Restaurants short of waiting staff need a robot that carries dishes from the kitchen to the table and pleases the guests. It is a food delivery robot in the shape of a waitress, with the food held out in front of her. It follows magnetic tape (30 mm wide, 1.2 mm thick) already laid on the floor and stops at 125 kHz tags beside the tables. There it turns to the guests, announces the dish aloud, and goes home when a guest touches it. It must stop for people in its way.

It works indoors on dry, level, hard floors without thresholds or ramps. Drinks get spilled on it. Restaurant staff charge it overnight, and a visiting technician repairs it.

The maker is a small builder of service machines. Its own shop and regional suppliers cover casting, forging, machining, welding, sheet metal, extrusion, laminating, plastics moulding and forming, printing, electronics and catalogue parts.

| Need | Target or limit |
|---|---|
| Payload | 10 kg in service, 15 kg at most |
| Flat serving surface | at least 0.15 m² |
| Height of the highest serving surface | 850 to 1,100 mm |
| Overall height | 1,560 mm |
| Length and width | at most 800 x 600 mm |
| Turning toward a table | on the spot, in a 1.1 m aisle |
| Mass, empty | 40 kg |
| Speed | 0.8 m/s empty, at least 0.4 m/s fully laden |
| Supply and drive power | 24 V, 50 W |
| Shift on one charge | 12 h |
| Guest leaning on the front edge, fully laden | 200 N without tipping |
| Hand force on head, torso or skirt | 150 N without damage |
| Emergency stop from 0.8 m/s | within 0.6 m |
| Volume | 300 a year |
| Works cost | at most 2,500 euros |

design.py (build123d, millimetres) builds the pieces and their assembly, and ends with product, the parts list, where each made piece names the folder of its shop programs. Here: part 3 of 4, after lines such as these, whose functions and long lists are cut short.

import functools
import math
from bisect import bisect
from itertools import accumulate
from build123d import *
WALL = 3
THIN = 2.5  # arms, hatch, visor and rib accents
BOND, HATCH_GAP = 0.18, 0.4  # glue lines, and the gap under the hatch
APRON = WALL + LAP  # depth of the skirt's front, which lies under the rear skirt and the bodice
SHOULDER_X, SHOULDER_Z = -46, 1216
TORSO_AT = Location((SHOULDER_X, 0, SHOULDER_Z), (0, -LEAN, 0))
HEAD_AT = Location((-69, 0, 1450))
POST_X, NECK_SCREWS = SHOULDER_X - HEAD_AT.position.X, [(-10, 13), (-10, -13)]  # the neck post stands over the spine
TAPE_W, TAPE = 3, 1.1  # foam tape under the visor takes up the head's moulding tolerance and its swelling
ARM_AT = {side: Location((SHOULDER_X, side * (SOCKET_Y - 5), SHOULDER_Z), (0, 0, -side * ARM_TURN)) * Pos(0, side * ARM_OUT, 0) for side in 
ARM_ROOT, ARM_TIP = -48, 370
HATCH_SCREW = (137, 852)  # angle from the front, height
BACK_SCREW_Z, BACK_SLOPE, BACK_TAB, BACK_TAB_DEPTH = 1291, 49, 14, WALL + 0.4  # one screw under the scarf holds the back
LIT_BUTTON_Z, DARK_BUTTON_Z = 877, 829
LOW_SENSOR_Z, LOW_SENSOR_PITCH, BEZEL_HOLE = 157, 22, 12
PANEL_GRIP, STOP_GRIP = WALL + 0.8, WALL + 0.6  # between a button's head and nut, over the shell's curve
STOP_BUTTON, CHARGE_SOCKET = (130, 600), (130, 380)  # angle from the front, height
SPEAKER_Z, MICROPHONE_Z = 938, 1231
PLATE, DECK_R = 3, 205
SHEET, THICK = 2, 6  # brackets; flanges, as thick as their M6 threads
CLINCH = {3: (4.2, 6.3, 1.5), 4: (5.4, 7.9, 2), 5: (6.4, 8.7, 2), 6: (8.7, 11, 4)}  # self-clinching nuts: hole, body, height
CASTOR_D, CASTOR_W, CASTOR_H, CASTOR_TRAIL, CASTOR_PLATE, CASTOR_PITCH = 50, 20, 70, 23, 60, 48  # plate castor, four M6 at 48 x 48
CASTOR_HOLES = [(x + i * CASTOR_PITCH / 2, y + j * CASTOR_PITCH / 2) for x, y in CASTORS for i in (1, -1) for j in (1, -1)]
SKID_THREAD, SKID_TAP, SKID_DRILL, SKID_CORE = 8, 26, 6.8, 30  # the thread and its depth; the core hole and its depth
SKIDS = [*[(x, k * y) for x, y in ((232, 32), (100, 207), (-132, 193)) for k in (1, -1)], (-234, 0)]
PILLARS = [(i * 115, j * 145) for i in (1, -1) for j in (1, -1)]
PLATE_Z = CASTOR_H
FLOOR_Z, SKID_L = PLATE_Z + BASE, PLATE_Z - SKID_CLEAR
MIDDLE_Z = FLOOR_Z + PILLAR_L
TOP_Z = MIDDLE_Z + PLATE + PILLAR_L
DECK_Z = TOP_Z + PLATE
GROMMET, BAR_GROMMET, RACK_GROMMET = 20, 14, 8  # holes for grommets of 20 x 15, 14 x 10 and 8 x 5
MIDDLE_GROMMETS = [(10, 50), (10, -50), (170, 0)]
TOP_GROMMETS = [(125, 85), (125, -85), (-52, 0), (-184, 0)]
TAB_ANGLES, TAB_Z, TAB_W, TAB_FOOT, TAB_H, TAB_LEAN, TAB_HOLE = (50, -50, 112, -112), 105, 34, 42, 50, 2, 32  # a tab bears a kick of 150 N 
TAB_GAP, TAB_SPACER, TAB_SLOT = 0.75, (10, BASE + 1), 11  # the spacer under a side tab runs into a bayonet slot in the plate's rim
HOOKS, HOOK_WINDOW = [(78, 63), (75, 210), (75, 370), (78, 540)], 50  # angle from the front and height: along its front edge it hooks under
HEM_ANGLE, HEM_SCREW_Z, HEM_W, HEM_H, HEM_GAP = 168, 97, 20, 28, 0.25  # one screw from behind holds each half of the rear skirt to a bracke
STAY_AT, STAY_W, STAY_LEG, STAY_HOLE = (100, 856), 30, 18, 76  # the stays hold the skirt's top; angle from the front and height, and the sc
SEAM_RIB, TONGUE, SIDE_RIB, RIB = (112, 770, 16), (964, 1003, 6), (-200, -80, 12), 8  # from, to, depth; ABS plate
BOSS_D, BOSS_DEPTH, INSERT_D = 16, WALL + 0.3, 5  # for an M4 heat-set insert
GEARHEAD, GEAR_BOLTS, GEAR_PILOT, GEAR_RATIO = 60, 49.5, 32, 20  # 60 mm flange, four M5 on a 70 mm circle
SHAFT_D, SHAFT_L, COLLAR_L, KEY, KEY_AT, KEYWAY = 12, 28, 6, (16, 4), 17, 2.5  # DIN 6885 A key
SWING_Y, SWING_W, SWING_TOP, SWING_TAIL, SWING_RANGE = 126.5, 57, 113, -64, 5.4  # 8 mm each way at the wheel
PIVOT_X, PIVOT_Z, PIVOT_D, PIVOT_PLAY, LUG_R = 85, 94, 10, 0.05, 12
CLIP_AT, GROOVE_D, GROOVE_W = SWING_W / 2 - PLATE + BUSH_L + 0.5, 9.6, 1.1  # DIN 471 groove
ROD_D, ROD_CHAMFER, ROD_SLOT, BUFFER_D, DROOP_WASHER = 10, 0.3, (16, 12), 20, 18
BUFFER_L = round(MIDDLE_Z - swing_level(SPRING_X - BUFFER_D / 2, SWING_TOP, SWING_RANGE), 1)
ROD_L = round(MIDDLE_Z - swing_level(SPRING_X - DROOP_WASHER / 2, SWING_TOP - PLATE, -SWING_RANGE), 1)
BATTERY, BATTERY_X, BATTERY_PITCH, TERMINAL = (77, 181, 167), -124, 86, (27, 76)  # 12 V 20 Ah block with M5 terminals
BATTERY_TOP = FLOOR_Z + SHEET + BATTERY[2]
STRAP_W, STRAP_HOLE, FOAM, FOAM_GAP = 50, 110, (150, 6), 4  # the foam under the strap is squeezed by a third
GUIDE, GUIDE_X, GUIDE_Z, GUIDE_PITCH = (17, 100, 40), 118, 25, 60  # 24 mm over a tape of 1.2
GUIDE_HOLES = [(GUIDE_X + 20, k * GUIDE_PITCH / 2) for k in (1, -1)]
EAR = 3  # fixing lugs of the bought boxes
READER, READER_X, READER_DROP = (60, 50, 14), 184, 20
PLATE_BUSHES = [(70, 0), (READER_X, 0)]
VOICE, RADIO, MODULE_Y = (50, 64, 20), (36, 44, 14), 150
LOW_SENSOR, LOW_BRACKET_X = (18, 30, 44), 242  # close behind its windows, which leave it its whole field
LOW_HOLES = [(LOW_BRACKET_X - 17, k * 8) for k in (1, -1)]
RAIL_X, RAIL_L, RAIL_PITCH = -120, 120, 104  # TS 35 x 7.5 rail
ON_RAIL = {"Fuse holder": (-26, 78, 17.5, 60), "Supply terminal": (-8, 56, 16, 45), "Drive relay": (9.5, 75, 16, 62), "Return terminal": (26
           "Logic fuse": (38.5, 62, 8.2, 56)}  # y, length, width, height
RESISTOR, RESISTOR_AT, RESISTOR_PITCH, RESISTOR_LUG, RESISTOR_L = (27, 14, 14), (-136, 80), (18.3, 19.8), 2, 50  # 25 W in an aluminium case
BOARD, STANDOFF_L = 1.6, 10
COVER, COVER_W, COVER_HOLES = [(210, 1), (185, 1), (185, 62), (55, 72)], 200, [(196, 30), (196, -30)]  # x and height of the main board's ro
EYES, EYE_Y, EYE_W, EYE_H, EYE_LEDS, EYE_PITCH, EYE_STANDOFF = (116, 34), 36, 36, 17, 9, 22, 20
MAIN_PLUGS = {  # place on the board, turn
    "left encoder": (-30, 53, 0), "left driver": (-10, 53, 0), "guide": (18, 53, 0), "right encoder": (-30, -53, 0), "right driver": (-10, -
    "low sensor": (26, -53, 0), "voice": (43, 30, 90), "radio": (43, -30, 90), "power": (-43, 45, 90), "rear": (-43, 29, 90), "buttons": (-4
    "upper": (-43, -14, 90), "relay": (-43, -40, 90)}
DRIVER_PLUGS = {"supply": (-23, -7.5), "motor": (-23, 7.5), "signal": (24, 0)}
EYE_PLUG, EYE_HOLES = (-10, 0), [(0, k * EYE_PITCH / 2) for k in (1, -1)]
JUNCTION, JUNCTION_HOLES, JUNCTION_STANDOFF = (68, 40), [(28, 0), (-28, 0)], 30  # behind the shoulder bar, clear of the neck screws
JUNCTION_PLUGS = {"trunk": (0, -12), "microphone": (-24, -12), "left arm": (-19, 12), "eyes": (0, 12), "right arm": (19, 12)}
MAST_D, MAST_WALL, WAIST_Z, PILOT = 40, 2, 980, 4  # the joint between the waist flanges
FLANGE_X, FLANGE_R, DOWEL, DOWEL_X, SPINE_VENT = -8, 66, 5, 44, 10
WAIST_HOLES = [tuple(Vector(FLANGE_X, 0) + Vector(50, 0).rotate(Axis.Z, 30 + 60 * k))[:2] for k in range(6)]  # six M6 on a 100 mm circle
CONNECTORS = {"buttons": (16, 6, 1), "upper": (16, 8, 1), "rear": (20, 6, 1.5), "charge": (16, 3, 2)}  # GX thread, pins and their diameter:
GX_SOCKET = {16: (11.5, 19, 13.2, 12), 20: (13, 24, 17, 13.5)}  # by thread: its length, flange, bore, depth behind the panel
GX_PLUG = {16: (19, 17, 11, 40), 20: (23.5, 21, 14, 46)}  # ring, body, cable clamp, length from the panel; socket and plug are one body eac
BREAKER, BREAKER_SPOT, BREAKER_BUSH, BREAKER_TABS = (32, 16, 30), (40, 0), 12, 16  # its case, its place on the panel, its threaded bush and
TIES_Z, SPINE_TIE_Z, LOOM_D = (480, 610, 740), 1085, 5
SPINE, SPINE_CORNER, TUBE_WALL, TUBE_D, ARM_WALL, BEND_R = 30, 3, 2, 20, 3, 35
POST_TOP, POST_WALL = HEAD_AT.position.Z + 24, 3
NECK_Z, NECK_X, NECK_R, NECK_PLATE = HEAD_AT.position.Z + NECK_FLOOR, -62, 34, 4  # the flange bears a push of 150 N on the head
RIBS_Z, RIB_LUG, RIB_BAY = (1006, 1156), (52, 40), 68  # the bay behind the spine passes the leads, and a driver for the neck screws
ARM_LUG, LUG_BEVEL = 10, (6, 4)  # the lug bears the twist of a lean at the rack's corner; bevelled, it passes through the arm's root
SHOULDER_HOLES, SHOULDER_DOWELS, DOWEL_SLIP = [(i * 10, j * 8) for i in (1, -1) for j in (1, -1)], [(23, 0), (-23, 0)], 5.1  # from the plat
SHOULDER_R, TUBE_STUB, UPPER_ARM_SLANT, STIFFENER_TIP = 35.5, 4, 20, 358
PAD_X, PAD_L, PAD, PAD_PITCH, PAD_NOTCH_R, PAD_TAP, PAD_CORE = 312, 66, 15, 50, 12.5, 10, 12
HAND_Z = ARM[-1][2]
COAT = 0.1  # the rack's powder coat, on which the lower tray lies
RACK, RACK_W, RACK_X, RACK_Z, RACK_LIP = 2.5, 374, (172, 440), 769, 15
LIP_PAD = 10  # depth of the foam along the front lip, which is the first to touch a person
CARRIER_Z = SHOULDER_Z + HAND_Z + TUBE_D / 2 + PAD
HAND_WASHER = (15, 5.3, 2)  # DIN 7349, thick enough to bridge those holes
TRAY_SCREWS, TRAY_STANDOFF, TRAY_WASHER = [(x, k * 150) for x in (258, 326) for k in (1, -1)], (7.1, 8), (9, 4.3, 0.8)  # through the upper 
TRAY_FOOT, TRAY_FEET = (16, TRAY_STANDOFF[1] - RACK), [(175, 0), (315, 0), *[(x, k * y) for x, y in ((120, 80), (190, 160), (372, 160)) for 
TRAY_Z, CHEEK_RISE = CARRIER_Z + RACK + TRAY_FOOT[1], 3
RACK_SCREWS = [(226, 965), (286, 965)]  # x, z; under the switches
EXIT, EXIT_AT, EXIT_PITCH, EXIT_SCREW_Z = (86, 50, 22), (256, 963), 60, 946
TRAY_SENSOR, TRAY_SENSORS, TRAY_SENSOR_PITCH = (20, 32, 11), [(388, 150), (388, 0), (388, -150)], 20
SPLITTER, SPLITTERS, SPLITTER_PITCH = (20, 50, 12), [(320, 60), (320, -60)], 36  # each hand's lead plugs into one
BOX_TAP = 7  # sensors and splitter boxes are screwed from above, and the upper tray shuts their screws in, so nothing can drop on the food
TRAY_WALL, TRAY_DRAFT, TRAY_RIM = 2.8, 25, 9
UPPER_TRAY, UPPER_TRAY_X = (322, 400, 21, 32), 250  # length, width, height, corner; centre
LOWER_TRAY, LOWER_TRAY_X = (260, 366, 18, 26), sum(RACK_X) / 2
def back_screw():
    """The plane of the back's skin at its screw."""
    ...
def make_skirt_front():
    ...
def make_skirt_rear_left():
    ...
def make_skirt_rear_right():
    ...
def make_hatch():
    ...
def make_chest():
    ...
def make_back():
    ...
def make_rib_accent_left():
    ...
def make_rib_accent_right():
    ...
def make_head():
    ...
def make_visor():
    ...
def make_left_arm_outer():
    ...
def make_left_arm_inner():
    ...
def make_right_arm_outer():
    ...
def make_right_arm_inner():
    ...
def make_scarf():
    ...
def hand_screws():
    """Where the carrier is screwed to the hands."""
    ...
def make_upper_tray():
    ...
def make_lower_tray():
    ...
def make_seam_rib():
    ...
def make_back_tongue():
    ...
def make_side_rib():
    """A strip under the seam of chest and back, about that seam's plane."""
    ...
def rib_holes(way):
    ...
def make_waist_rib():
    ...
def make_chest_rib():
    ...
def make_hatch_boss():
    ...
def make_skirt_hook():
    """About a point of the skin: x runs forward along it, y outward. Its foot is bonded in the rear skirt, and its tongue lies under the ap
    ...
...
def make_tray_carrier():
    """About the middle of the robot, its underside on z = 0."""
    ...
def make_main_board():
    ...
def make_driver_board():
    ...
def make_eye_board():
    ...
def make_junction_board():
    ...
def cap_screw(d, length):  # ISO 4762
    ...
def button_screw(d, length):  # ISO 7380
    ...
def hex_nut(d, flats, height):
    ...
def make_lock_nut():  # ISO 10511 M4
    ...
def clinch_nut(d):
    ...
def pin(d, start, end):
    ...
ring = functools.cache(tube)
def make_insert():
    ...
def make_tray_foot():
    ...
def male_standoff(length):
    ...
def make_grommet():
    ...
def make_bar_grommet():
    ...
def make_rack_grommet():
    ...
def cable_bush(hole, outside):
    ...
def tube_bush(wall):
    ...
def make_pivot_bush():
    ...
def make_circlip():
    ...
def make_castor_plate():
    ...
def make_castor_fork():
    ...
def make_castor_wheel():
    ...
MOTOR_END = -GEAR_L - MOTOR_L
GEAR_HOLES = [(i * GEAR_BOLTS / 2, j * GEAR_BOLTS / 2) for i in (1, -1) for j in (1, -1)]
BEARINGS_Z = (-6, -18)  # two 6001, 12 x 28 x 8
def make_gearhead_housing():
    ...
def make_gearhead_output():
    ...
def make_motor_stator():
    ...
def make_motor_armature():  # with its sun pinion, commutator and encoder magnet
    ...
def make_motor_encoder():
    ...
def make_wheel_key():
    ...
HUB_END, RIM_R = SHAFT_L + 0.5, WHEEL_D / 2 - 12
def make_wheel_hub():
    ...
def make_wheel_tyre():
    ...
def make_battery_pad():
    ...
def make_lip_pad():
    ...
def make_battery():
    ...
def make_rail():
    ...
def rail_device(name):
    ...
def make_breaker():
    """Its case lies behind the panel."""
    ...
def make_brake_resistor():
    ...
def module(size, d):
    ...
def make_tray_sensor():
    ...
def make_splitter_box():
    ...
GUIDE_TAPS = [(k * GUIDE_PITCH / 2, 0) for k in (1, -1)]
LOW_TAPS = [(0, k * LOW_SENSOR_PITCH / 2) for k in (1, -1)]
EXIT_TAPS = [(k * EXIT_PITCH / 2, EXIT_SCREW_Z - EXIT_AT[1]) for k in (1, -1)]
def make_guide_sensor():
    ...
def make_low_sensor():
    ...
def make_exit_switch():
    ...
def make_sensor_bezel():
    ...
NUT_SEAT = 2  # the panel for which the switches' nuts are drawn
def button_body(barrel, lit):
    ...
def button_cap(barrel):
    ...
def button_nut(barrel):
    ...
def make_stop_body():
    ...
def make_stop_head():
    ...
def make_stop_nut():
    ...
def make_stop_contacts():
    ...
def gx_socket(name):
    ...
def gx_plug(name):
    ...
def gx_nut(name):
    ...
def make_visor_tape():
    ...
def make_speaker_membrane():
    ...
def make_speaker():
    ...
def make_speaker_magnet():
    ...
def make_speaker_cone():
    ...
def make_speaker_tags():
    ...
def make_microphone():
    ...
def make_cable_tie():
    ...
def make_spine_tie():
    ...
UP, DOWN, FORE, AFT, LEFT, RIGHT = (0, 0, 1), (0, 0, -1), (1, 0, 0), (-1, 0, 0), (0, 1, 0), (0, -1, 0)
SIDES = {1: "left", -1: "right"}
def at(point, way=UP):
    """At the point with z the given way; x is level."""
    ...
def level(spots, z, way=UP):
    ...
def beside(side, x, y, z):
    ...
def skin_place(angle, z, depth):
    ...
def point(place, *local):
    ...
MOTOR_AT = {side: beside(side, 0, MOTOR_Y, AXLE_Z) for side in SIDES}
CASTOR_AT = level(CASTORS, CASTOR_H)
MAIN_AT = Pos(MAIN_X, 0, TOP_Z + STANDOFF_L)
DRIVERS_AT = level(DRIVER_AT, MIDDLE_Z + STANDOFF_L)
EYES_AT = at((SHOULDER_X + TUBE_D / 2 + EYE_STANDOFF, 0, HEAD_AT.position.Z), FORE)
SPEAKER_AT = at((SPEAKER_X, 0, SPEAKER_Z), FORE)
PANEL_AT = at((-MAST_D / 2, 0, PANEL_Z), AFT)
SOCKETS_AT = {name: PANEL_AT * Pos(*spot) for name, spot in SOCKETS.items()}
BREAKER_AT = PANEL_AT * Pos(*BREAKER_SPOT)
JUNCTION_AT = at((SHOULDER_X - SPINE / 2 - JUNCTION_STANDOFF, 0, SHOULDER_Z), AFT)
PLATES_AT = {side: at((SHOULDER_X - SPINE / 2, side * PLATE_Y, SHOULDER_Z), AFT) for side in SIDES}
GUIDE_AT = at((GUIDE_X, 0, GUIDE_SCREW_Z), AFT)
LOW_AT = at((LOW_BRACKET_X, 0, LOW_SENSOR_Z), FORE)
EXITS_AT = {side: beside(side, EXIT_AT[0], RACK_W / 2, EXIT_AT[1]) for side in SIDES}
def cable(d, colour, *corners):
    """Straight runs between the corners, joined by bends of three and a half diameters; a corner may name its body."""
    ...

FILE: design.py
def wiring():
    wire_z, mid_z, over_z, post_z, roof_z = DECK_Z + 26, TOP_Z - 28, DECK_Z + 104, BATTERY_TOP - 2, DECK_Z + 57
    rear_post, front_post = (BATTERY_X + k * (BATTERY_PITCH / 2 + TERMINAL[0]) for k in (-1, 1))
    (front_x, _), (rear_x, _) = TOP_GROMMETS[2:]

    def terminal(name, end, lead=16, up=0):
        """Out of a device on the rail, at its front or rear end."""
        y, length = ON_RAIL[name][:2]
        return [(RAIL_X + end * (length / 2 + k), y, wire_z + up) for k in (0, lead)]

    def jumper(source, sink, z):
        out, back = terminal(source, 1), terminal(sink, -1)
        return cable(3, "red", *out, (*out[1][:2], z), (*back[1][:2], z), *back[::-1])

    def tag(end, lead=0):
        return RESISTOR_AT[0] + end * (RESISTOR_L / 2 + lead), RESISTOR_AT[1], DECK_Z + RESISTOR[2] / 2

    def onto(place, spot, z):
        """Down onto a board's connector from height z."""
        end = point(place, *spot[:2], BOARD)
        return [(*end[:2], z), end]

    def to_main(name, z=DECK_Z + 48):
        return onto(MAIN_AT, MAIN_PLUGS[name], z)

    def up_to_main(name, side, dx, dy, z=mid_z):
        x, y = TOP_GROMMETS[0][0] + dx, side * TOP_GROMMETS[0][1] + dy
        return [(x, y, z), (x, y, DECK_Z + 48), *to_main(name)]

    def into(place, z, lead=22):
        """Along a unit's axis to its back end."""
        return [point(place, 0, 0, z - lead), point(place, 0, 0, z)]

    def loom(name, d, x, y, reach=2):
        """Out from under the drip cover at its lowest, so that nothing runs along it to the board, and up the mast."""
        socket = point(SOCKETS_AT[name], 0, 0, -GX_SOCKET[CONNECTORS[name][0]][3])
        return cable(d, "grey", *to_main(name)[::-1], (x, y, DECK_Z + 40), (x, y, 770), (x + reach, socket[1], socket[2] - 42), (x + reach, *socket[1:]), socket)

    def plug(name, dy=0, dz=0):
        x, y, z = point(SOCKETS_AT[name], 0, 0, GX_PLUG[CONNECTORS[name][0]][3])
        return [(x, y + dy, z + dz), (x - 14, y + dy, z + dz)]

    def to_breaker(k, x, y):
        """Up the mast and onto one of the breaker's tabs."""
        tab = point(BREAKER_AT, k * BREAKER_TABS / 2, -3, -BREAKER[2] - 5)
        return [(x, y, 464), (x, y, 765), (*tab[:2], 815), tab]

    def from_junction(name, lead):
        return [point(JUNCTION_AT, *JUNCTION_PLUGS[name], BOARD + k) for k in (0, lead)]

    def through_arm(side):
        """Over the end of the bar into the stiffener, and out at the finger tips."""
        _, shoulder, elbow, _ = map(Vector, stiffener_corners(side))
        out, mouth = from_junction(f"{SIDES[side]} arm", 16), point(ARM_AT[side], 0, side * (ARM_ROOT - TUBE_STUB - 14), 0)
        bends = [shoulder + (0, -side * 35, 0), shoulder + (2.5, -side * 20, -4), shoulder + (8, -side * 2, -22), elbow + (-4, 0, 14), elbow + (14, 0, 1), (ARM_TIP + 26, 0, HAND_Z)]
        return [*out, (*out[1][:2], SHOULDER_Z + 44), (*mouth[:2], SHOULDER_Z + 34), mouth, *[point(ARM_AT[side], *p) for p in bends]]

    def to_driver(side, name, pole, z, lead=18):
        """Down from height z and into the mouth of a screw terminal."""
        x, y, level = point(drivers[side] * Pos(*DRIVER_PLUGS[name]), -4.6, 2.5 * pole, BOARD + 4)
        return [(x - lead, y, z), (x - lead, y, level), (x, y, level)]

    drivers = dict(zip(SIDES, DRIVERS_AT))
    cables = [
        cable(4, "red", (rear_post, TERMINAL[1], post_z), (rear_post, TERMINAL[1], mid_z), (front_post, TERMINAL[1], mid_z), (front_post, TERMINAL[1], post_z)),
        cable(4, "red", (rear_post, -TERMINAL[1], post_z), (rear_post, -TERMINAL[1], mid_z), (rear_x, 3, mid_z), (rear_x, 3, wire_z), *terminal("Fuse holder", -1, 24)[::-1]),
        cable(4, "black", (front_post, -TERMINAL[1], post_z), (front_post, -TERMINAL[1], mid_z), (front_x, -3, mid_z), (front_x, -3, wire_z), *terminal("Return terminal", 1, 22)[::-1]),
        cable(3, "red", *terminal("Fuse holder", 1), (*terminal("Fuse holder", 1)[1][:2], 423), (24, -28, 423), *to_breaker(-1, 27, -2.5)),
        cable(3, "red", *terminal("Supply terminal", 1, 30), (*terminal("Supply terminal", 1, 30)[1][:2], 431), (-24, -36, 431), (30, -34, 431), *to_breaker(1, 29.8, 0.2)),
        jumper("Supply terminal", "Drive relay", over_z - 20),
        cable(3, "red", *terminal("Drive relay", -1, 20, -9), tag(-1, 16), tag(-1)),
        cable(3, "black", tag(1), tag(1, 14), (*tag(1, 14)[:2], over_z - 30), *[(RAIL_X, ON_RAIL["Return terminal"][0], z) for z in (over_z - 30, DECK_Z + ON_RAIL["Return terminal"][3])]),
        *[cable(3, colour, terminal(name, 1, 0, up)[0], (front_x + dx, 2.5, wire_z + up), (front_x + dx, 2.5, mid_z - 12), *to_driver(1, "supply", pole, mid_z - 12))
          for colour, name, up, dx, pole in (("red", "Drive relay", 0, -3, 1), ("black", "Return terminal", -9, 3, -1))],
        *[cable(3, colour, *to_driver(1, "supply", pole, MIDDLE_Z + 49 + 2 * pole)[::-1], *to_driver(-1, "supply", pole, MIDDLE_Z + 49 + 2 * pole)) for colour, pole in (("red", 1), ("black", -1))],
        cable(3, "red", *[(RAIL_X - 12, ON_RAIL["Supply terminal"][0], z) for z in (DECK_Z + ON_RAIL["Supply terminal"][3], DECK_Z + 71)], (*terminal("Logic fuse", -1)[1][:2], DECK_Z + 71), *terminal("Logic fuse", -1)[::-1]),
        *[cable(2.5, colour, *terminal(name, 1, lead, 8), (*terminal(name, 1, lead)[1][:2], roof_z), (-60 - 2 * k, 86 + 2 * k, roof_z), (70 + 2 * k, 86 + 2 * k, roof_z),
                *onto(MAIN_AT, (MAIN_PLUGS["power"][0] + 2 * k, MAIN_PLUGS["power"][1]), roof_z)) for colour, name, lead, k in (("red", "Logic fuse", 13, 1), ("black", "Return terminal", 20, -1))],
        cable(3, "grey", (RAIL_X, ON_RAIL["Drive relay"][0], DECK_Z + ON_RAIL["Drive relay"][3]), (RAIL_X, ON_RAIL["Drive relay"][0], over_z), (-45, -88, over_z), (20, -88, roof_z), (70, -88, roof_z), *to_main("relay", roof_z)),
        cable(4, "black", (GUIDE_X - GUIDE[0], 0, GUIDE_SCREW_Z), (*PLATE_BUSHES[0], GUIDE_SCREW_Z), (*PLATE_BUSHES[0], 120), (167, 2, 135), (167, 2, mid_z), *up_to_main("guide", 1, 3, 3)),
        cable(3, "black", (READER_X, 0, PLATE_Z - READER_DROP), (READER_X, 0, 120), (173, 1, 145), (173, 1, mid_z), *up_to_main("reader", -1, 1, 4)),
        cable(3, "black", point(LOW_AT, -LOW_SENSOR[1] / 2, 0, 7), point(LOW_AT, -35, 0, 7), (200, -30, 150), (170, -3.5, 155), (170, -3.5, mid_z - 6), *up_to_main("low sensor", -1, 4, -1, mid_z - 6)),
        cable(3, "grey", (0, MODULE_Y, DECK_Z + VOICE[2]), (0, MODULE_Y, roof_z), *to_main("voice", roof_z)),
        cable(3, "grey", (0, -MODULE_Y, DECK_Z + RADIO[2]), (0, -MODULE_Y, roof_z), *to_main("radio", roof_z)),
        cable(3, "black", (0, MODULE_Y - 20, DECK_Z + VOICE[2]), (0, MODULE_Y - 20, 425), (27, 2.5, 445), (27, 2.5, 870), *[point(SPEAKER_AT, 0, y, -19) for y in (-45, -22)]),
        loom("buttons", LOOM_D, 22.7, 0, 10), loom("rear", LOOM_D + 1, 22.5, 5.7), loom("upper", LOOM_D, 22.1, -5.1),
        *[cable(3, "black", *plug("buttons", 0, dz), (-64, 70, 886 + dz), (14, 70, 882 + dz), (46, 48, z - 20), *into(skin_place(0, z, WALL), -37)) for z, dz in ((LIT_BUTTON_Z, 2), (DARK_BUTTON_Z, -2))],
        cable(3, "black", *plug("rear", 2), (-66, 46, 700), *into(skin_place(*STOP_BUTTON, 0), -47, 26)),
        cable(4, "black", *plug("rear", -2), (-72, 24, 700), (-90, 70, 470), *into(skin_place(*CHARGE_SOCKET, WALL), -12, 30)),
        cable(LOOM_D, "grey", plug("upper")[0], (-85, -36, 890), (-68, -38, 958), (-68, -38, 990), *[(SHOULDER_X - (SPINE + LOOM_D + 1) / 2, 0, z) for z in (1045, 1110)], (-116, 0, 1160), *from_junction("trunk", 24)[::-1]),
        cable(2.5, "black", *from_junction("eyes", 12), (-104.6, 0, 1250), (-76, 0, 1250), (-76, 0, SHOULDER_Z), (SHOULDER_X, 0, SHOULDER_Z), (SHOULDER_X, 0, POST_TOP + 14), (SHOULDER_X, -26, POST_TOP + 14),
              *[point(EYES_AT, *EYE_PLUG, z) for z in (-16, 0)]),
        cable(2.5, "black", *from_junction("microphone", 16), (-96, 28, 1100), (-96, 8, 1100), (-128, 10, 1180), *into(skin_place(180, MICROPHONE_Z, WALL + 0.25), -6))]  # the loop lets the back come away
    for side, name in SIDES.items():
        swing, (x, y), (box_x, box_y), under = f"{name} swing", MIDDLE_GROMMETS[0], SPLITTERS[0], CARRIER_Z - SPLITTER[2]
        cables += [
            cable(4, "black", *[(swing, point(MOTOR_AT[side], 0, GEARHEAD / 2 + k, MOTOR_END + 14)) for k in (0, 18)], (x + 26, side * y, 135), (x + 2, side * y + 2, 160),
                  (x + 2, side * y + 2, MIDDLE_Z + 31), *to_driver(side, "motor", 0, MIDDLE_Z + 31, 24)[1:]),
            cable(3, "grey", *[(swing, point(MOTOR_AT[side], 0, 22 + k, MOTOR_END - 7)) for k in (0, 22)], (x + 22, side * 34, 135), (x - 3, side * y - 2, 160), (x - 3, side * y - 2, mid_z), *up_to_main(f"{name} encoder", side, -4, 0)),
            cable(4, "grey", *onto(drivers[side], DRIVER_PLUGS["signal"], mid_z - 24)[::-1], *up_to_main(f"{name} driver", side, 0, -4, mid_z - 24)),
            cable(4, "black", *through_arm(side), *[(box_x, side * (box_y - 8), z) for z in (under - 26, under)]),
            cable(2.5, "black", *[(box_x, side * (box_y + 16), z) for z in (under, 924)], (EXIT_AT[0], side * 160, 924), *[(EXIT_AT[0], side * (RACK_W / 2 + k), EXIT_SCREW_Z) for k in (-12, 4)])]
    for (x, y), port in zip(TRAY_SENSORS, (box_y + 16, 16 - box_y, -box_y - 16)):
        ends = [(box_x + SPLITTER[0] / 2 + k, port) for k in (0, 16)] + [(x - TRAY_SENSOR[0] / 2 - k, y) for k in (14, 0)]
        cables.append(cable(2.5, "black", *[(*spot, CARRIER_Z - TRAY_SENSOR[2] / 2) for spot in ends]))
    return cables


if __name__ == "__main__":
    tabs = [tab_place(angle) for angle in TAB_ANGLES]

    front_stays, rear_stays = ([stay_place(side, way) for side in SIDES] for way in (1, -1))
    hems = [hem_place(side) for side in SIDES]
    hatch_spots = [(side * HATCH_SCREW[0], HATCH_SCREW[1]) for side in SIDES]
    lit, dark = skin_place(0, LIT_BUTTON_Z, APRON), skin_place(0, DARK_BUTTON_Z, APRON)
    stop, charge = skin_place(*STOP_BUTTON, 0), skin_place(*CHARGE_SOCKET, WALL + 0.2)
    neck = Pos(HEAD_AT.position.X, 0, NECK_Z)
    pillar, gusset, tab, boss, rod, spring = make_pillar(), make_mast_gusset(), make_skirt_tab(), make_hatch_boss(), make_spring_rod(), make_suspension_spring()
    support, pivot_pin, bush, circlip, grommet, battery, pan = make_swing_support(), make_pivot_pin(), make_pivot_bush(), make_circlip(), make_grommet(), make_battery(), make_battery_tray()
    castor_plate, castor_fork, castor_wheel, hub, tyre, key = make_castor_plate(), make_castor_fork(), make_castor_wheel(), make_wheel_hub(), make_wheel_tyre(), make_wheel_key()
    housing, output, stator, armature, encoder = make_gearhead_housing(), make_gearhead_output(), make_motor_stator(), make_motor_armature(), make_motor_encoder()
    shoulder_plate, arm_lug, arm_flange, pad, lug, driver = make_shoulder_plate(), make_arm_lug(), make_arm_flange(), make_hand_pad(), make_rib_lug(), make_driver_board()
    skid, hook, plate_bush, lock_nut = make_antitip_skid(), make_skirt_hook(), cable_bush(GROMMET, 24), make_lock_nut()
    insert, bezel, tie, standoff, exit_switch, tray_sensor = make_insert(), make_sensor_bezel(), make_cable_tie(), male_standoff(EYE_STANDOFF), make_exit_switch(), make_tray_sensor()
    rack_grommet, arm_bush, front_stay, rear_stay = make_rack_grommet(), tube_bush(ARM_WALL), make_front_stay(), make_rear_stay()
    hem_bracket, side_rib, foot, splitter, long_standoff = make_hem_bracket(), make_side_rib(), make_tray_foot(), make_splitter_box(), male_standoff(JUNCTION_STANDOFF)
    rib_screws = [(SHOULDER_X + x, y, z) for z, way in zip(RIBS_Z, (1, -1)) for x, y in rib_holes(way)]

    assembly = Compound(children=[
        Pos(0, 0, PLATE_Z) * make_bottom_plate(),  # Bottom plate-1
        *[Pos(BATTERY_X + k * BATTERY_PITCH / 2, 0, FLOOR_Z) * pan for k in (1, -1)],  # Battery tray
        *[place * pin(4, 0, 18) for place in level(PAN_HOLES, FLOOR_Z + SHEET, DOWN)],  # Battery tray stud
        *[place * lock_nut for place in level(PAN_HOLES, PLATE_Z, DOWN)],  # Battery tray nut
        *[place * clinch_nut(6) for place in level(CASTOR_HOLES, FLOOR_Z)],  # Castor nut
        *[place * plate_bush for place in level(PLATE_BUSHES, FLOOR_Z)],  # Plate bush
        *[place * grommet for place in level(MIDDLE_GROMMETS, MIDDLE_Z + PLATE) + level(TOP_GROMMETS, DECK_Z)],  # Grommet
        *[place * skid for place in level(SKIDS, PLATE_Z, DOWN)],  # Antitip skid
        *[place * cap_screw(SKID_THREAD, 30) for place in level(SKIDS, FLOOR_Z)],  # Skid screw
        *[place * castor_plate for place in CASTOR_AT],  # Castor plate
        *[place * castor_fork for place in CASTOR_AT],  # Castor fork
        *[place * castor_wheel for place in CASTOR_AT],  # Castor wheel
        *[place * button_screw(6, 16) for place in level(CASTOR_HOLES, CASTOR_H - 2, DOWN)],  # Castor screw
        Pos(LOW_BRACKET_X, 0, FLOOR_Z) * make_sensor_bracket(),  # Sensor bracket-1
        LOW_AT * make_low_sensor(),  # Low sensor-1
        *[LOW_AT * at((*spot, -SHEET), DOWN) * cap_screw(3, 8) for spot in LOW_TAPS],  # Low sensor screw
        Pos(GUIDE_X, 0, PLATE_Z) * make_guide_bracket(),  # Guide bracket-1
        GUIDE_AT * make_guide_sensor(),  # Guide sensor-1
        *[GUIDE_AT * at((*spot, -SHEET), DOWN) * cap_screw(4, 10) for spot in GUIDE_TAPS],  # Guide sensor screw
        *[place * cap_screw(4, 8) for place in level(LOW_HOLES, FLOOR_Z + SHEET) + level(GUIDE_HOLES, PLATE_Z - SHEET, DOWN)],  # Bracket screw
        *[place * ring(8, 4.3, READER_DROP) for place in level(READER_HOLES, PLATE_Z, DOWN)],  # Reader spacer
        at((READER_X, 0, PLATE_Z - READER_DROP), DOWN) * module(READER, 4),  # Tag reader-1
        *[place * cap_screw(4, 30) for place in level(READER_HOLES, PLATE_Z - READER_DROP - EAR, DOWN)],  # Reader screw

        *[Pos(PIVOT_X, side * SWING_Y, FLOOR_Z) * support for side in SIDES],  # Swing support
        *[place * clinch_nut(5) for place in level(SUPPORT_HOLES, FLOOR_Z + PLATE)],  # Support nut
        *[place * cap_screw(5, 16) for place in level(SUPPORT_HOLES, PLATE_Z, DOWN)],  # Support screw
        Pos(PIVOT_X, SWING_Y, PIVOT_Z) * make_swing_arm_left(),  # Swing arm left-1
        Pos(PIVOT_X, -SWING_Y, PIVOT_Z) * make_swing_arm_right(),  # Swing arm right-1
        *[at((PIVOT_X, side * (SWING_Y + k * (SWING_W / 2 - PLATE)), PIVOT_Z), (0, -side * k, 0)) * bush for side in SIDES for k in (1, -1)],  # Pivot bush
        *[beside(side, PIVOT_X, SWING_Y, PIVOT_Z) * pivot_pin for side in SIDES],  # Pivot pin
        *[beside(side * k, PIVOT_X, k * SWING_Y + CLIP_AT + 0.05, PIVOT_Z) * circlip for side in SIDES for k in (1, -1)],  # Circlip
        *[MOTOR_AT[side] * housing for side in SIDES],  # Gearhead housing
        *[MOTOR_AT[side] * Pos(0, 0, z) * ring(28, SHAFT_D + 0.02, 8) for side in SIDES for z in BEARINGS_Z],  # Gearhead bearing
        *[MOTOR_AT[side] * output for side in SIDES],  # Gearhead output
        *[MOTOR_AT[side] * stator for side in SIDES],  # Motor stator
        *[MOTOR_AT[side] * armature for side in SIDES],  # Motor armature
        *[MOTOR_AT[side] * encoder for side in SIDES],  # Motor encoder
        *[MOTOR_AT[side] * Pos(*spot, PLATE) * button_screw(5, 12) for side in SIDES for spot in GEAR_HOLES],  # Motor screw
        *[MOTOR_AT[side] * Location(Plane((0, SHAFT_D / 2 - KEYWAY, KEY_AT), x_dir=UP, z_dir=LEFT)) * key for side in SIDES],  # Wheel key
        *[MOTOR_AT[side] * hub for side in SIDES],  # Wheel hub
        *[MOTOR_AT[side] * tyre for side in SIDES],  # Tyre
        *[MOTOR_AT[side] * Pos(0, 0, HUB_END) * ring(20, 5.3, 1.2) for side in SIDES],  # Wheel washer
        *[MOTOR_AT[side] * Pos(0, 0, HUB_END + 1.2) * cap_screw(5, 10) for side in SIDES],  # Wheel screw
        *[place * spring for place in level(ROD_HOLES, SWING_TOP)],  # Suspension spring
        *[place * rod for place in level(ROD_HOLES, MIDDLE_Z, DOWN)],  # Spring rod
        *[place * ring(BUFFER_D, 0.96 * ROD_D, BUFFER_L) for place in level(ROD_HOLES, MIDDLE_Z, DOWN)],  # Bump stop
        *[place * ring(DROOP_WASHER, 6.4, 1.6) for place in level(ROD_HOLES, MIDDLE_Z - ROD_L, DOWN)],  # Droop washer
        *[place * cap_screw(6, 16) for place in level(ROD_HOLES, MIDDLE_Z + PLATE) + level(ROD_HOLES, MIDDLE_Z - ROD_L - 1.6, DOWN)],  # Rod screw

        *[place * pillar for z in (FLOOR_Z, MIDDLE_Z + PLATE) for place in level(PILLARS, z)],  # Pillar
        *[place * cap_screw(6, 20) for place in level(PILLARS, PLATE_Z, DOWN)],  # Pillar screw
        *[place * pin(6, -30, 0) for place in level(PILLARS, MIDDLE_Z + PLATE / 2 + 15)],  # Pillar stud
        *[Location((BATTERY_X + k * BATTERY_PITCH / 2, 0, FLOOR_Z + SHEET), (0, 0, 90 - 90 * k)) * battery for k in (1, -1)],  # Battery
        Pos(0, 0, MIDDLE_Z) * make_middle_deck(),  # Middle deck-1
        *[place * clinch_nut(5) for place in level(STRAP_HOLES, MIDDLE_Z, DOWN)],  # Strap nut
        Pos(BATTERY_X, 0, MIDDLE_Z + PLATE) * make_battery_strap(),  # Battery strap-1
        Pos(BATTERY_X, 0, BATTERY_TOP + FOAM_GAP) * make_battery_pad(),  # Battery pad-1
        *[place * cap_screw(5, 8) for place in level(STRAP_HOLES, MIDDLE_Z + PLATE + SHEET)],  # Strap screw
        *[place * ring(CLINCH[3][0], 3, STANDOFF_L) for place in level(DRIVER_HOLES, MIDDLE_Z) + level(MAIN_HOLES, TOP_Z)],  # Board standoff
        *[place * driver for place in DRIVERS_AT],  # Driver board
        *[place * cap_screw(3, 8) for place in level(DRIVER_HOLES, MIDDLE_Z + STANDOFF_L + BOARD) + level(MAIN_HOLES, TOP_Z + STANDOFF_L + BOARD)],  # Board screw
        Pos(0, 0, TOP_Z) * make_top_deck(),  # Top deck-1
        MAIN_AT * make_main_board(),  # Main board-1
        *[place * clinch_nut(3) for place in level(MODULE_HOLES + RESISTOR_HOLES + COVER_HOLES, TOP_Z, DOWN)],  # Module nut
        Pos(0, MODULE_Y, DECK_Z) * module(VOICE, 3),  # Voice module-1
        Pos(0, -MODULE_Y, DECK_Z) * module(RADIO, 3),  # Radio module-1
        Pos(*RESISTOR_AT, DECK_Z) * make_brake_resistor(),  # Brake resistor-1
        *[place * cap_screw(3, 8) for place in level(MODULE_HOLES, DECK_Z + EAR) + level(RESISTOR_HOLES, DECK_Z + RESISTOR_LUG)],  # Module screw
        *[place * clinch_nut(4) for place in level(RAIL_HOLES, TOP_Z, DOWN)],  # Rail nut
        Pos(RAIL_X, 0, DECK_Z) * make_rail(),  # Rail-1
        *[place * cap_screw(4, 8) for place in level(RAIL_HOLES, DECK_Z + 1)],  # Rail screw
        Pos(RAIL_X, ON_RAIL["Fuse holder"][0], DECK_Z) * rail_device("Fuse holder"),  # Fuse holder-1
        Pos(RAIL_X, ON_RAIL["Supply terminal"][0], DECK_Z) * rail_device("Supply terminal"),  # Supply terminal-1
        Pos(RAIL_X, ON_RAIL["Drive relay"][0], DECK_Z) * rail_device("Drive relay"),  # Drive relay-1
        Pos(RAIL_X, ON_RAIL["Return terminal"][0], DECK_Z) * rail_device("Return terminal"),  # Return terminal-1
        Pos(RAIL_X, ON_RAIL["Logic fuse"][0], DECK_Z) * rail_device("Logic fuse"),  # Logic fuse-1
        Pos(0, 0, DECK_Z) * make_drip_cover(),  # Drip cover-1
        *[place * cap_screw(3, 8) for place in level(COVER_HOLES, DECK_Z + SHEET)],  # Cover screw

        Pos(0, 0, DECK_Z) * make_mast_foot(),  # Mast foot-1
        Pos(0, 0, DECK_Z) * make_mast(),  # Mast-1
        *[Rot(0, 0, angle) * Location((MAST_D / 2, 0, DECK_Z + THICK), (90, 0, 0)) * gusset for angle in FOOT_ANGLES],  # Mast gusset
        *[place * cap_screw(6, 20) for place in level(PILLARS, DECK_Z + THICK)],  # Mast screw
        Pos(0, 0, WAIST_Z - THICK) * make_mast_flange(),  # Mast flange-1
        SPEAKER_AT * make_speaker_plate(),  # Speaker plate-1
        PANEL_AT * make_service_panel(),  # Service panel-1
        SPEAKER_AT * make_speaker(),  # Speaker-1
        SPEAKER_AT * make_speaker_magnet(),  # Speaker magnet-1
        SPEAKER_AT * make_speaker_cone(),  # Speaker cone-1
        SPEAKER_AT * make_speaker_tags(),  # Speaker tags-1
        *[SPEAKER_AT * Pos(*spot, 0.8) * button_screw(3, 5) for spot in SPEAKER_HOLES],  # Speaker screw
        SOCKETS_AT["buttons"] * gx_socket("buttons"),  # Socket-1
        SOCKETS_AT["buttons"] * Pos(0, 0, SHEET) * gx_nut("buttons"),  # Socket nut-1
        SOCKETS_AT["buttons"] * gx_plug("buttons"),  # Plug-1
        SOCKETS_AT["upper"] * gx_socket("upper"),  # Trunk socket-1
        SOCKETS_AT["upper"] * Pos(0, 0, SHEET) * gx_nut("upper"),  # Trunk socket nut-1
        SOCKETS_AT["upper"] * gx_plug("upper"),  # Trunk plug-1
        SOCKETS_AT["rear"] * gx_socket("rear"),  # Rear socket-1
        SOCKETS_AT["rear"] * Pos(0, 0, SHEET) * gx_nut("rear"),  # Rear socket nut-1
        SOCKETS_AT["rear"] * gx_plug("rear"),  # Rear plug-1
        charge * gx_socket("charge"),  # Charge socket-1
        charge * Pos(0, 0, WALL + 0.2) * gx_nut("charge"),  # Charge socket nut-1
        BREAKER_AT * make_breaker(),  # Breaker-1
        BREAKER_AT * Pos(0, 0, SHEET) * hex_nut(BREAKER_BUSH, 14, 2.5),  # Breaker nut-1
        *[Pos(0, 0, z) * tie for z in TIES_Z],  # Cable tie
        *[place * pin(DOWEL, 0, 2 * THICK) for place in [Pos(DOWEL_X, 0, WAIST_Z - THICK), *[PLATES_AT[side] * Pos(*spot) for side in SIDES for spot in SHOULDER_DOWELS]]],  # Dowel
        Pos(0, 0, WAIST_Z) * make_spine_flange(),  # Spine flange-1
        *[place * cap_screw(6, 12) for place in level(WAIST_HOLES, WAIST_Z - THICK, DOWN)],  # Waist screw
        Pos(SHOULDER_X, 0, WAIST_Z + THICK) * make_spine(),  # Spine-1
        Pos(SHOULDER_X, 0, SHOULDER_Z) * make_shoulder_bar(),  # Shoulder bar-1
        *[PLATES_AT[side] * shoulder_plate for side in SIDES],  # Shoulder plate
        *[at((SHOULDER_X, 0, z - PLATE / 2), way) * lug for z, way in zip(RIBS_Z, (UP, DOWN))],  # Rib lug
        *[at((x, y, z - PLATE), DOWN) * clinch_nut(5) for x, y, z in rib_screws],  # Rib nut
        Pos(SHOULDER_X, 0, RIBS_Z[0]) * make_waist_rib(),  # Waist rib-1
        Pos(SHOULDER_X, 0, RIBS_Z[1]) * make_chest_rib(),  # Chest rib-1
        *[Pos(x, y, z + RIB) * button_screw(5, 16) for x, y, z in rib_screws],  # Rib screw
        Pos(SHOULDER_X, 0, POST_TOP) * make_neck_post(),  # Neck post-1
        Pos(SHOULDER_X, 0, POST_TOP) * tube_bush(POST_WALL),  # Post bush-1
        at((SHOULDER_X - SPINE / 2, 0, SHOULDER_Z), AFT) * make_bar_grommet(),  # Bar grommet-1
        neck * make_neck_flange(),  # Neck flange-1
        Location(back_screw()) * at((0, 0, -BACK_TAB_DEPTH - NECK_PLATE), DOWN) * clinch_nut(4),  # Back nut-1
        *[JUNCTION_AT * Pos(*spot, -JUNCTION_STANDOFF) * long_standoff for spot in JUNCTION_HOLES],  # Junction standoff
        JUNCTION_AT * make_junction_board(),  # Junction board-1
        *[JUNCTION_AT * Pos(*spot, BOARD) * cap_screw(3, 6) for spot in JUNCTION_HOLES],  # Junction screw
        Pos(SHOULDER_X, 0, SPINE_TIE_Z) * make_spine_tie(),  # Spine tie-1

        Location() * make_skirt_front(),  # Skirt front-1
        Location() * make_skirt_rear_left(),  # Skirt rear left-1
        Location() * make_skirt_rear_right(),  # Skirt rear right-1
        Location() * make_seam_rib(),  # Seam rib-1
        *[hook_place(side, *spot) * hook for side in SIDES for spot in HOOKS],  # Skirt hook
        Location() * make_speaker_membrane(),  # Speaker membrane-1
        *[place * tab for place in tabs],  # Skirt tab
        *[place * Pos(-TAB_HOLE, 0, PLATE) * button_screw(5, 12) for place in tabs[:2] + hems],  # Tab screw
        *[place * Pos(-TAB_HOLE, 0, PLATE) * clinch_nut(5) for place in tabs[2:]],  # Tab nut
        *[place * at((-TAB_HOLE, 0, 0), DOWN) * ring(TAB_SPACER[0], 5.3, TAB_SPACER[1]) for place in tabs[2:]],  # Tab spacer
        *[place * at((-TAB_HOLE, 0, -TAB_SPACER[1]), DOWN) * ring(20, 5.3, 1.2) for place in tabs[2:]],  # Tab washer
        *[place * at((-TAB_HOLE, 0, -TAB_SPACER[1] - 1.2), DOWN) * button_screw(5, 16) for place in tabs[2:]],  # Spacer screw
        *[place * hem_bracket for place in hems],  # Hem bracket
        *[place * HEM_SEAT * at((0, 0, -PLATE), DOWN) * clinch_nut(5) for place in hems],  # Hem nut
        *[place * HEM_SEAT * Pos(0, 0, HEM_GAP + WALL) * ring(10, 5.3, 1) for place in hems],  # Hem washer
        *[place * HEM_SEAT * Pos(0, 0, HEM_GAP + WALL + 1) * button_screw(5, 10) for place in hems],  # Hem screw
        *[place * front_stay for place in front_stays],  # Front stay
        *[place * Pos(STAY_HOLE, 0, SHEET) * clinch_nut(5) for place in front_stays],  # Stay nut
        *[place * rear_stay for place in rear_stays],  # Rear stay
        *[place * Pos(STAY_HOLE, 0, SHEET) * button_screw(5, 10) for place in rear_stays],  # Stay screw
        Location() * make_hatch(),  # Hatch-1
        *[skin_place(*spot, BOSS_DEPTH) * boss for spot in hatch_spots],  # Hatch boss
        *[skin_place(*spot, BOSS_DEPTH) * insert for spot in hatch_spots],  # Hatch insert
        *[skin_place(*spot, -HATCH_GAP - THIN) * button_screw(4, 12) for spot in hatch_spots],  # Hatch screw
        *[skin_place(0, LOW_SENSOR_Z + z, APRON) * bezel for _, z in LOW_TAPS],  # Sensor bezel
        lit * button_body(19, lit=True),  # Power button-1
        lit * button_cap(19),  # Power button cap-1
        lit * Pos(0, 0, NUT_SEAT - PANEL_GRIP) * button_nut(19),  # Power button nut-1
        dark * button_body(22, lit=False),  # Start button-1
        dark * button_cap(22),  # Start button cap-1
        dark * Pos(0, 0, NUT_SEAT - PANEL_GRIP) * button_nut(22),  # Start button nut-1
        stop * make_stop_body(),  # Stop button-1
        stop * make_stop_head(),  # Stop button head-1
        stop * Pos(0, 0, NUT_SEAT - STOP_GRIP) * make_stop_nut(),  # Stop button nut-1
        stop * make_stop_contacts(),  # Stop button contacts-1

        TORSO_AT * make_chest(),  # Chest-1
        TORSO_AT * make_back(),  # Back-1
        Location() * make_back_tongue(),  # Back tongue-1
        *[TORSO_AT * Rot(0, 0, turn) * side_rib for turn in (0, 180)],  # Side rib
        Location(back_screw()) * button_screw(4, 10),  # Back screw-1
        Location() * make_rib_accent_left(),  # Rib accent left-1
        Location() * make_rib_accent_right(),  # Rib accent right-1
        skin_place(180, MICROPHONE_Z, WALL + 0.25) * make_microphone(),  # Microphone-1
        HEAD_AT * make_head(),  # Head-1
        HEAD_AT * make_visor_tape(),  # Visor tape-1
        HEAD_AT * make_visor(),  # Visor-1
        neck * Pos(NECK_SCREWS[0][0], 0, WALL) * make_neck_nut_plate(),  # Neck nut plate-1
        *[neck * place * clinch_nut(5) for place in level(NECK_SCREWS, WALL + SHEET)],  # Neck nut
        *[neck * place * cap_screw(5, 12) for place in level(NECK_SCREWS, -NECK_PLATE, DOWN)],  # Neck screw
        *[at((SHOULDER_X + TUBE_D / 2, 0, z), FORE) * standoff for z in EYE_HOLES_Z],  # Eye standoff
        EYES_AT * make_eye_board(),  # Eye board-1
        *[EYES_AT * Pos(*spot, BOARD) * cap_screw(3, 6) for spot in EYE_HOLES],  # Eye screw
        Location() * make_scarf(),  # Scarf-1

        ARM_AT[1] * make_arm_stiffener_left(),  # Arm stiffener left-1
        ARM_AT[-1] * make_arm_stiffener_right(),  # Arm stiffener right-1
        *[ARM_AT[side] * at(stiffener_corners(side)[end], way) * arm_bush for side in SIDES for end, way in ((0, (0, -side, 0)), (-1, FORE))],  # Arm bush
        *[SHOULDER_AT[side] * arm_flange for side in SIDES],  # Arm flange
        *[PLATES_AT[side] * Location((0, 0, THICK), (0, 0, 90 + 90 * side)) * arm_lug for side in SIDES],  # Arm lug
        *[ARM_AT[side] * Pos(PAD_X, 0, HAND_Z + TUBE_D / 2) * pad for side in SIDES],  # Hand pad
        *[PLATES_AT[side] * Pos(*spot, THICK + ARM_LUG) * cap_screw(6, 20) for side in SIDES for spot in SHOULDER_HOLES],  # Shoulder screw
        ARM_AT[1] * make_left_arm_inner(),  # Left arm inner-1
        ARM_AT[1] * make_left_arm_outer(),  # Left arm outer-1
        ARM_AT[-1] * make_right_arm_inner(),  # Right arm inner-1
        ARM_AT[-1] * make_right_arm_outer(),  # Right arm outer-1

        Pos(0, 0, CARRIER_Z) * make_tray_carrier(),  # Tray carrier-1
        *[beside(-side, x, 2 * RACK - RACK_W / 2, z) * clinch_nut(5) for side in SIDES for x, z in RACK_SCREWS],  # Carrier nut
        *[place * ring(TRAY_STANDOFF[0], 4, TRAY_STANDOFF[1]) for place in level(TRAY_SCREWS, CARRIER_Z)],  # Tray standoff
        *[place * tray_sensor for place in level(TRAY_SENSORS, CARRIER_Z, DOWN)],  # Tray sensor
        *[place * splitter for place in level(SPLITTERS, CARRIER_Z, DOWN)],  # Splitter box
        *[place * button_screw(3, 8) for place in level(BOX_HOLES, CARRIER_Z + RACK)],  # Sensor screw
        Pos(LOWER_TRAY_X, 0, RACK_Z) * make_rack(),  # Rack-1
        Pos(RACK_X[1], 0, RACK_Z) * make_lip_pad(),  # Lip pad-1
        *[beside(side, x, RACK_W / 2, z) * button_screw(5, 8) for side in SIDES for x, z in RACK_SCREWS],  # Rack screw
        *[beside(side, EXIT_AT[0], RACK_W / 2, EXIT_SCREW_Z) * rack_grommet for side in SIDES],  # Rack grommet
        *[EXITS_AT[side] * exit_switch for side in SIDES],  # Exit switch
        *[EXITS_AT[side] * at((*spot, -RACK), DOWN) * button_screw(3, 10) for side in SIDES for spot in EXIT_TAPS],  # Exit screw
        *[place * ring(*HAND_WASHER) for place in level(hand_screws(), CARRIER_Z + RACK)],  # Hand washer
        *[place * button_screw(5, 12) for place in level(hand_screws(), CARRIER_Z + RACK + HAND_WASHER[2])],  # Hand screw
        *[place * foot for place in level(TRAY_FEET, CARRIER_Z + RACK, DOWN)],  # Tray foot
        Pos(UPPER_TRAY_X, 0, TRAY_Z) * make_upper_tray(),  # Upper tray-1
        *[place * ring(*TRAY_WASHER) for place in level(TRAY_SCREWS, TRAY_Z + TRAY_WALL)],  # Tray washer
        *[place * button_screw(4, 10) for place in level(TRAY_SCREWS, TRAY_Z + TRAY_WALL + TRAY_WASHER[2])],  # Tray screw
        Pos(LOWER_TRAY_X, 0, RACK_Z + RACK + COAT) * make_lower_tray(),  # Lower tray-1
    ])

    def each(name, *numbers):
        """Copies by their numbers, or all up to a count."""
        return [f"{name}-{k}" for k in (range(1, numbers[0] + 1) if len(numbers) == 1 else range(numbers[0], numbers[1] + 1))]

    def made(material, finish, *names, **words):
        return {name: {"folder": name.lower().replace(" ", "_"), "material": material, "finish": finish, **words} for name in names}

    def standard(size, *names, **words):
        return {name: {"bought": size, **words} for name in names}

    def bought(name, sold_as, material, finish, grams, **words):
        return {name: {"bought": sold_as, "material": material, "finish": finish, "grams": grams, **words}}

    def thread(male, d, start, end, spots=((0, 0),), pitch=None):
        return [{"male": male, "d": d, "pitch": pitch or {3: 0.5, 4: 0.7, 5: 0.8, 6: 1}.get(d, 1), "from": [*spot, start], "to": [*spot, end]} for spot in spots]

    def connector(name, socket, plug=None):
        size, count, d = CONNECTORS[name]
        rating, (mouth, *_), large = f"{250 if size > 16 else 125} V, {7 if d > 1 else 5} A", GX_SOCKET[size], size > 16
        sold_as = f"circular panel socket GX{size}-{count} with its nut, {count} pins, {rating}"
        return {**bought(socket, sold_as, "zinc alloy, nickel plated", "nickel", 19 if large else 12, threads=thread(True, size, 0, mouth)),
                **bought(f"{socket} nut", sold_as, "brass, nickel plated", "nickel", 2.4 if large else 1.4, threads=thread(False, size, 0, 2)),
                **(bought(plug, f"circular cable plug GX{size}-{count}, {count} contacts, {10 if large else 7} mm cable, {rating}", "zinc alloy, nickel plated", "nickel", 41 if large else 23,
                          threads=thread(False, size, 4.5, mouth)) if plug else {})}

    def joined(kind, copies, *others):
        return [[copy, other, kind] for copy in copies for other in others]

    def put(copies, way=None, travel=None, **words):
        return {"put": [copies] if isinstance(copies, str) else copies, **({"from": list(way), "travel": travel} if way else {}), **words}

    def group(name, *steps):
        return {"group": name, "steps": list(steps)}

    WHITE, BLUE, STEEL, ALLOY = "white paint", "#1478c8 paint", "mild steel S235", "aluminium 5052-H32"
    CASTOR = "swivel castor, top plate 60 x 60, 50 x 20 rubber, 40 kg"
    GEARMOTOR = "planetary gear motor 60 mm, 24 V 25 W, 20:1 gearbox, 150 rpm, 1.5 N m, Hall encoder"
    WHEEL = "drive wheel 125 x 30, polyurethane on aluminium, 12 mm keyed bore"
    POWER, START = "panel push button 19 mm, latching, flush, 5 A, lit 12 V, IP65 with its panel seal", "panel push button 22 mm, momentary, flush, 5 A, IP65 with its panel seal"
    STOP = "emergency stop button 22 mm, 40 mm head, twist release, 2 NC"
    OBSTACLE = "multi-zone laser obstacle sensor, 60 x 60 degrees to 1.5 m, taught stop zone, NPN open collector, normally closed, 12 V 0.3 W"
    LOUDSPEAKER, TIE = "full-range loudspeaker 52 x 52 x 32, 8 ohm, 5 W", "cable tie 4.8 x 200, nylon, 220 N"
    ISOLATOR = "toggle circuit breaker 10 A, 32 V DC, 1 pole, for a 12 mm panel hole"

    pieces = {
        **made("ABS", "white plastic", "Skirt front", "Upper tray", "Lower tray", "Seam rib", "Back tongue", "Waist rib", "Chest rib", "Hatch boss", "Skirt hook"),
        **made("ABS", WHITE, "Left arm inner", "Left arm outer", "Right arm inner", "Right arm outer"),
        **made("ABS", "#1478c8 plastic", "Skirt rear left", "Skirt rear right", "Hatch", "Chest", "Back", "Side rib"),
        **made("PA6", WHITE, "Head", inside="black paint"),
        **made("acrylic", "#050507 clear", "Visor"),
        **made("resin", WHITE, "Rib accent left", "Rib accent right"),
        **made(ALLOY, WHITE, "Rack", "Tray carrier"),
        **made(ALLOY, "aluminium", "Bottom plate", "Middle deck", "Top deck", "Guide bracket", "Drip cover"),
        **made("acetal (POM)", "black plastic", "Antitip skid"),
        **made("aluminium 6061-T6", "aluminium", "Pillar"),
        **made(STEEL, "dark grey paint", "Battery tray", "Mast", "Mast foot", "Mast gusset", "Mast flange", "Speaker plate", "Service panel", "Spine flange", "Spine", "Shoulder bar",
               "Shoulder plate", "Rib lug", "Neck post", "Neck flange", "Arm flange", "Hand pad"),
        **made("steel S355", "dark grey paint", "Arm stiffener left", "Arm stiffener right", "Arm lug"),
        **made(STEEL, "zinc steel", "Swing arm left", "Swing arm right", "Swing support", "Battery strap", "Sensor bracket", "Skirt tab", "Hem bracket", "Front stay", "Rear stay", "Neck nut plate"),
        **made("stainless steel 303", "stainless steel", "Pivot pin", "Spring rod"),
        **made("spring steel", "spring steel", "Suspension spring"),
        **made("FR4", "green", "Main board", "Driver board", "Junction board"),
        **made("FR4", "black", "Eye board"),
        **standard("ISO4762 M3x6", "Eye screw", "Junction screw"), **standard("ISO4762 M3x8", "Low sensor screw", "Board screw", "Module screw", "Cover screw"),
        **standard("ISO4762 M4x8", "Bracket screw", "Rail screw"), **standard("ISO4762 M4x10", "Guide sensor screw"), **standard("ISO4762 M4x30", "Reader screw"),
        **standard("ISO4762 M5x8", "Strap screw"), **standard("ISO4762 M5x10", "Wheel screw"), **standard("ISO4762 M5x12", "Neck screw"), **standard("ISO4762 M5x16", "Support screw"),
        **standard("ISO4762 M6x12", "Waist screw"), **standard("ISO4762 M6x16", "Rod screw"), **standard("ISO4762 M6x20", "Mast screw", "Pillar screw", "Shoulder screw"), **standard("ISO4762 M8x30", "Skid screw"),
        **standard("ISO7380 M3x5", "Speaker screw"), **standard("ISO7380 M3x8", "Sensor screw"), **standard("ISO7380 M3x10", "Exit screw"), **standard("ISO7380 M4x10", "Back screw"),
        **standard("ISO7380 M4x10", "Tray screw", material="stainless steel 304", finish="stainless steel"), **standard("NYLON M4", "Tray washer"), **standard("ISO7380 M4x12", "Hatch screw", finish="blackened steel"),
        **standard("ISO7380 M5x8", "Rack screw"), **standard("ISO7380 M5x10", "Stay screw", "Hem screw"), **standard("ISO7380 M5x12", "Motor screw", "Hand screw", "Tab screw"),
        **standard("ISO7380 M5x16", "Rib screw", "Spacer screw"), **standard("ISO7380 M6x16", "Castor screw"), **standard("ISO7089 M5", "Hem washer"), **standard("FOOT {}x{}".format(*TRAY_FOOT), "Tray foot"),
        **standard("CLINCH M3", "Module nut"), **standard("CLINCH M4", "Rail nut", "Back nut"), **standard("CLINCH M6", "Castor nut"),
        **standard("CLINCH M5", "Support nut", "Strap nut", "Rib nut", "Tab nut", "Hem nut", "Stay nut", "Neck nut", "Carrier nut"),
        **standard(f"STANDOFF M3x{STANDOFF_L}", "Board standoff"), **standard(f"STANDOFF M4x{TRAY_STANDOFF[1]}", "Tray standoff"), **standard("STUD M4x18", "Battery tray stud"), **standard("ISO10511 M4", "Battery tray nut"),
        **standard("ROD M6x30", "Pillar stud"), **standard(f"ISO2338 {DOWEL}x{2 * THICK}", "Dowel"), **standard("INSERT M4x6", "Hatch insert"),
        **bought("Wheel washer", "large or penny washer M5, 20 x 1.2, zinc steel", "steel", "zinc steel", 2.8),
        **bought("Tab washer", "large or penny washer M5, 20 x 1.2, zinc steel", "steel", "zinc steel", 2.8),
        **bought("Hand washer", "thick washer DIN 7349 M5, 15 x 2, zinc steel", "steel", "zinc steel", 2.4),
        **bought("Droop washer", "large or penny washer ISO7093 M6, 18 x 1.6, zinc steel", "steel", "zinc steel", 2.8),
        **bought("Wheel key", "parallel key DIN6885 A 4 x 4 x 16, steel C45", "steel C45", "bright steel", 1.9),
        **bought("Circlip", "shaft circlip DIN 471 10 x 1, groove 9.6 x 1.1", "spring steel", "blackened spring steel", 0.4),
        **bought("Pivot bush", "flanged plain bush 10 x 12 x 7, flange 18, plastic", "filled pa6 with solid lubricant", "dark grey plastic", 0.6),
        **bought("Bump stop", "rubber buffer sleeve 20 x 10, cut to length", "rubber", "black rubber", 18),
        **bought("Grommet", "rubber grommet for a 20 mm hole, 20 x 15, 3 mm panel", "rubber", "black rubber", 2.2, flexible=True),
        **bought("Bar grommet", "rubber grommet for a 14 mm hole, 14 x 10, 2 mm panel", "rubber", "black rubber", 1, flexible=True),
        **bought("Rack grommet", "rubber grommet for an 8 mm hole, 8 x 5, 2.5 mm panel", "rubber", "black rubber", 0.4, flexible=True),
        **bought("Arm bush", "rubber cable bush for a 20 x 3 tube, bore 10", "rubber", "black rubber", 1.3), **bought("Post bush", "rubber cable bush for a 20 x 3 tube, bore 10", "rubber", "black rubber", 1.3),
        **bought("Plate bush", "rubber cable bush for a 20 mm hole, bore 16", "rubber", "black rubber", 1.6),
        **bought("Battery pad", "self-adhesive EPDM foam strip 50 x 6, cut to length", "foam", "black foam", 6),
        **bought("Lip pad", f"self-adhesive EPDM foam strip {RACK_LIP} x {LIP_PAD}, closed cells, cut to length", "foam", "black foam", 7.5),
        **bought("Visor tape", f"double-sided acrylic foam tape {TAPE_W} x {TAPE}, cut to length", "foam", "black foam", 0.9),
        **bought("Tab spacer", f"aluminium round spacer M5 x {TAB_SPACER[1]}, plain, outside 10", "aluminium", "aluminium", 1.4),
        **bought("Reader spacer", "round spacer M4 x 20, bore 4.3, outside 8, nylon", "pa6", "natural white nylon", 0.8),
        **bought("Eye standoff", "male-female hexagon standoff M3 x 20 + 6, 5.5 across flats, brass", "brass", "brass", 4.5, threads=thread(True, 3, 0, -6) + thread(False, 3, EYE_STANDOFF, EYE_STANDOFF - 6)),
        **bought("Junction standoff", "male-female hexagon standoff M3 x 30 + 6, 5.5 across flats, brass", "brass", "brass", 6.7,
                 threads=thread(True, 3, 0, -6) + thread(False, 3, JUNCTION_STANDOFF, JUNCTION_STANDOFF - 6)),
        **bought("Cable tie", TIE, "pa6", "black plastic", 1, flexible=True), **bought("Spine tie", TIE, "pa6", "black plastic", 1, flexible=True),
        **bought("Castor plate", CASTOR, "zinc steel", "zinc steel", 86), **bought("Castor fork", CASTOR, "zinc steel", "zinc steel", 93), **bought("Castor wheel", CASTOR, "rubber", "grey", 33),
        **bought("Gearhead housing", GEARMOTOR, "steel", "aluminium", 380, threads=thread(False, 5, 0, -12, GEAR_HOLES)),
        **bought("Gearhead output", GEARMOTOR, "steel", "bright steel", 220, threads=thread(False, 5, SHAFT_L, SHAFT_L - 9)),
        **bought("Gearhead bearing", GEARMOTOR, "steel", "bright steel", 22), **bought("Motor stator", GEARMOTOR, "steel", "black paint", 520),
        **bought("Motor armature", GEARMOTOR, "steel", "copper", 300), **bought("Motor encoder", GEARMOTOR, "pa6", "black plastic", 20),
        **bought("Wheel hub", WHEEL, "aluminium", "aluminium", 210), **bought("Tyre", WHEEL, "polyurethane rubber", "dark grey rubber", 150),
        **bought("Battery", "sealed lead-acid battery 12 V 20 Ah, 181 x 77 x 167, M5 terminals", "ABS", "dark grey plastic", 5900),
        **bought("Rail", f"DIN rail TS 35 x 7.5, {RAIL_L} long", "steel", "zinc steel", 39),
        **bought("Breaker", ISOLATOR, "pa6", "black plastic", 32, threads=thread(True, BREAKER_BUSH, 0, 9)), **bought("Breaker nut", ISOLATOR, "brass, nickel plated", "nickel", 1.2, threads=thread(False, BREAKER_BUSH, 0, 2.5)),
        **bought("Fuse holder", "fuse holder with 10 x 38 fuse 16 A, clip for DIN rail", "pa6", "light grey plastic", 60),
        **bought("Logic fuse", "fuse terminal with 5 x 20 fuse 4 A, clip for DIN rail", "pa6", "black plastic", 18),
        **bought("Drive relay", "relay 24 V coil, 16 A changeover contact for 80 A of inrush, in a socket with clip for DIN rail", "pa6", "blue plastic", 60),
        **bought("Brake resistor", "wire-wound brake resistor 6.8 ohm, rated 25 W, in an aluminium case", "aluminium", "gold aluminium", 14),
        **bought("Supply terminal", "distribution terminal block 32 A, clip for DIN rail", "pa6", "red plastic", 35),
        **bought("Return terminal", "distribution terminal block 32 A, clip for DIN rail", "pa6", "grey plastic", 35),
        **bought("Guide sensor", "magnetic tape guide sensor, 8 points, NPN open collector, 12 V 0.5 W", "aluminium", "black paint", 120, threads=thread(False, 4, 0, 10, GUIDE_TAPS)),
        **bought("Tag reader", "RFID tag reader 125 kHz, 5 V 0.3 W", "ABS", "black plastic", 55),
        **bought("Low sensor", OBSTACLE, "ABS", "black plastic", 35, threads=thread(False, 3, 0, 8, LOW_TAPS)),
        **bought("Tray sensor", f"small {OBSTACLE}", "ABS", "#1a1012 plastic", 10, threads=thread(False, 3, 0, BOX_TAP, TRAY_SENSOR_TAPS)),
        **bought("Splitter box", "passive sensor splitter box, a keyed inlet and three 3-pin sockets", "ABS", "black plastic", 18, threads=thread(False, 3, 0, BOX_TAP, SPLITTER_TAPS)),
        **bought("Sensor bezel", "infrared window bezel for a 12 mm hole", "PC", "black plastic", 0.5),
        **bought("Voice module", "voice recognition and playback module with 3 W amplifier, 12 V", "ABS", "grey plastic", 70),
        **bought("Radio module", "radio data module 433 MHz, 5 V 0.3 W", "ABS", "blue plastic", 30),
        **bought("Speaker", LOUDSPEAKER, "zinc steel", "zinc steel", 67), **bought("Speaker magnet", LOUDSPEAKER, "hard ferrite", "black ferrite", 37),
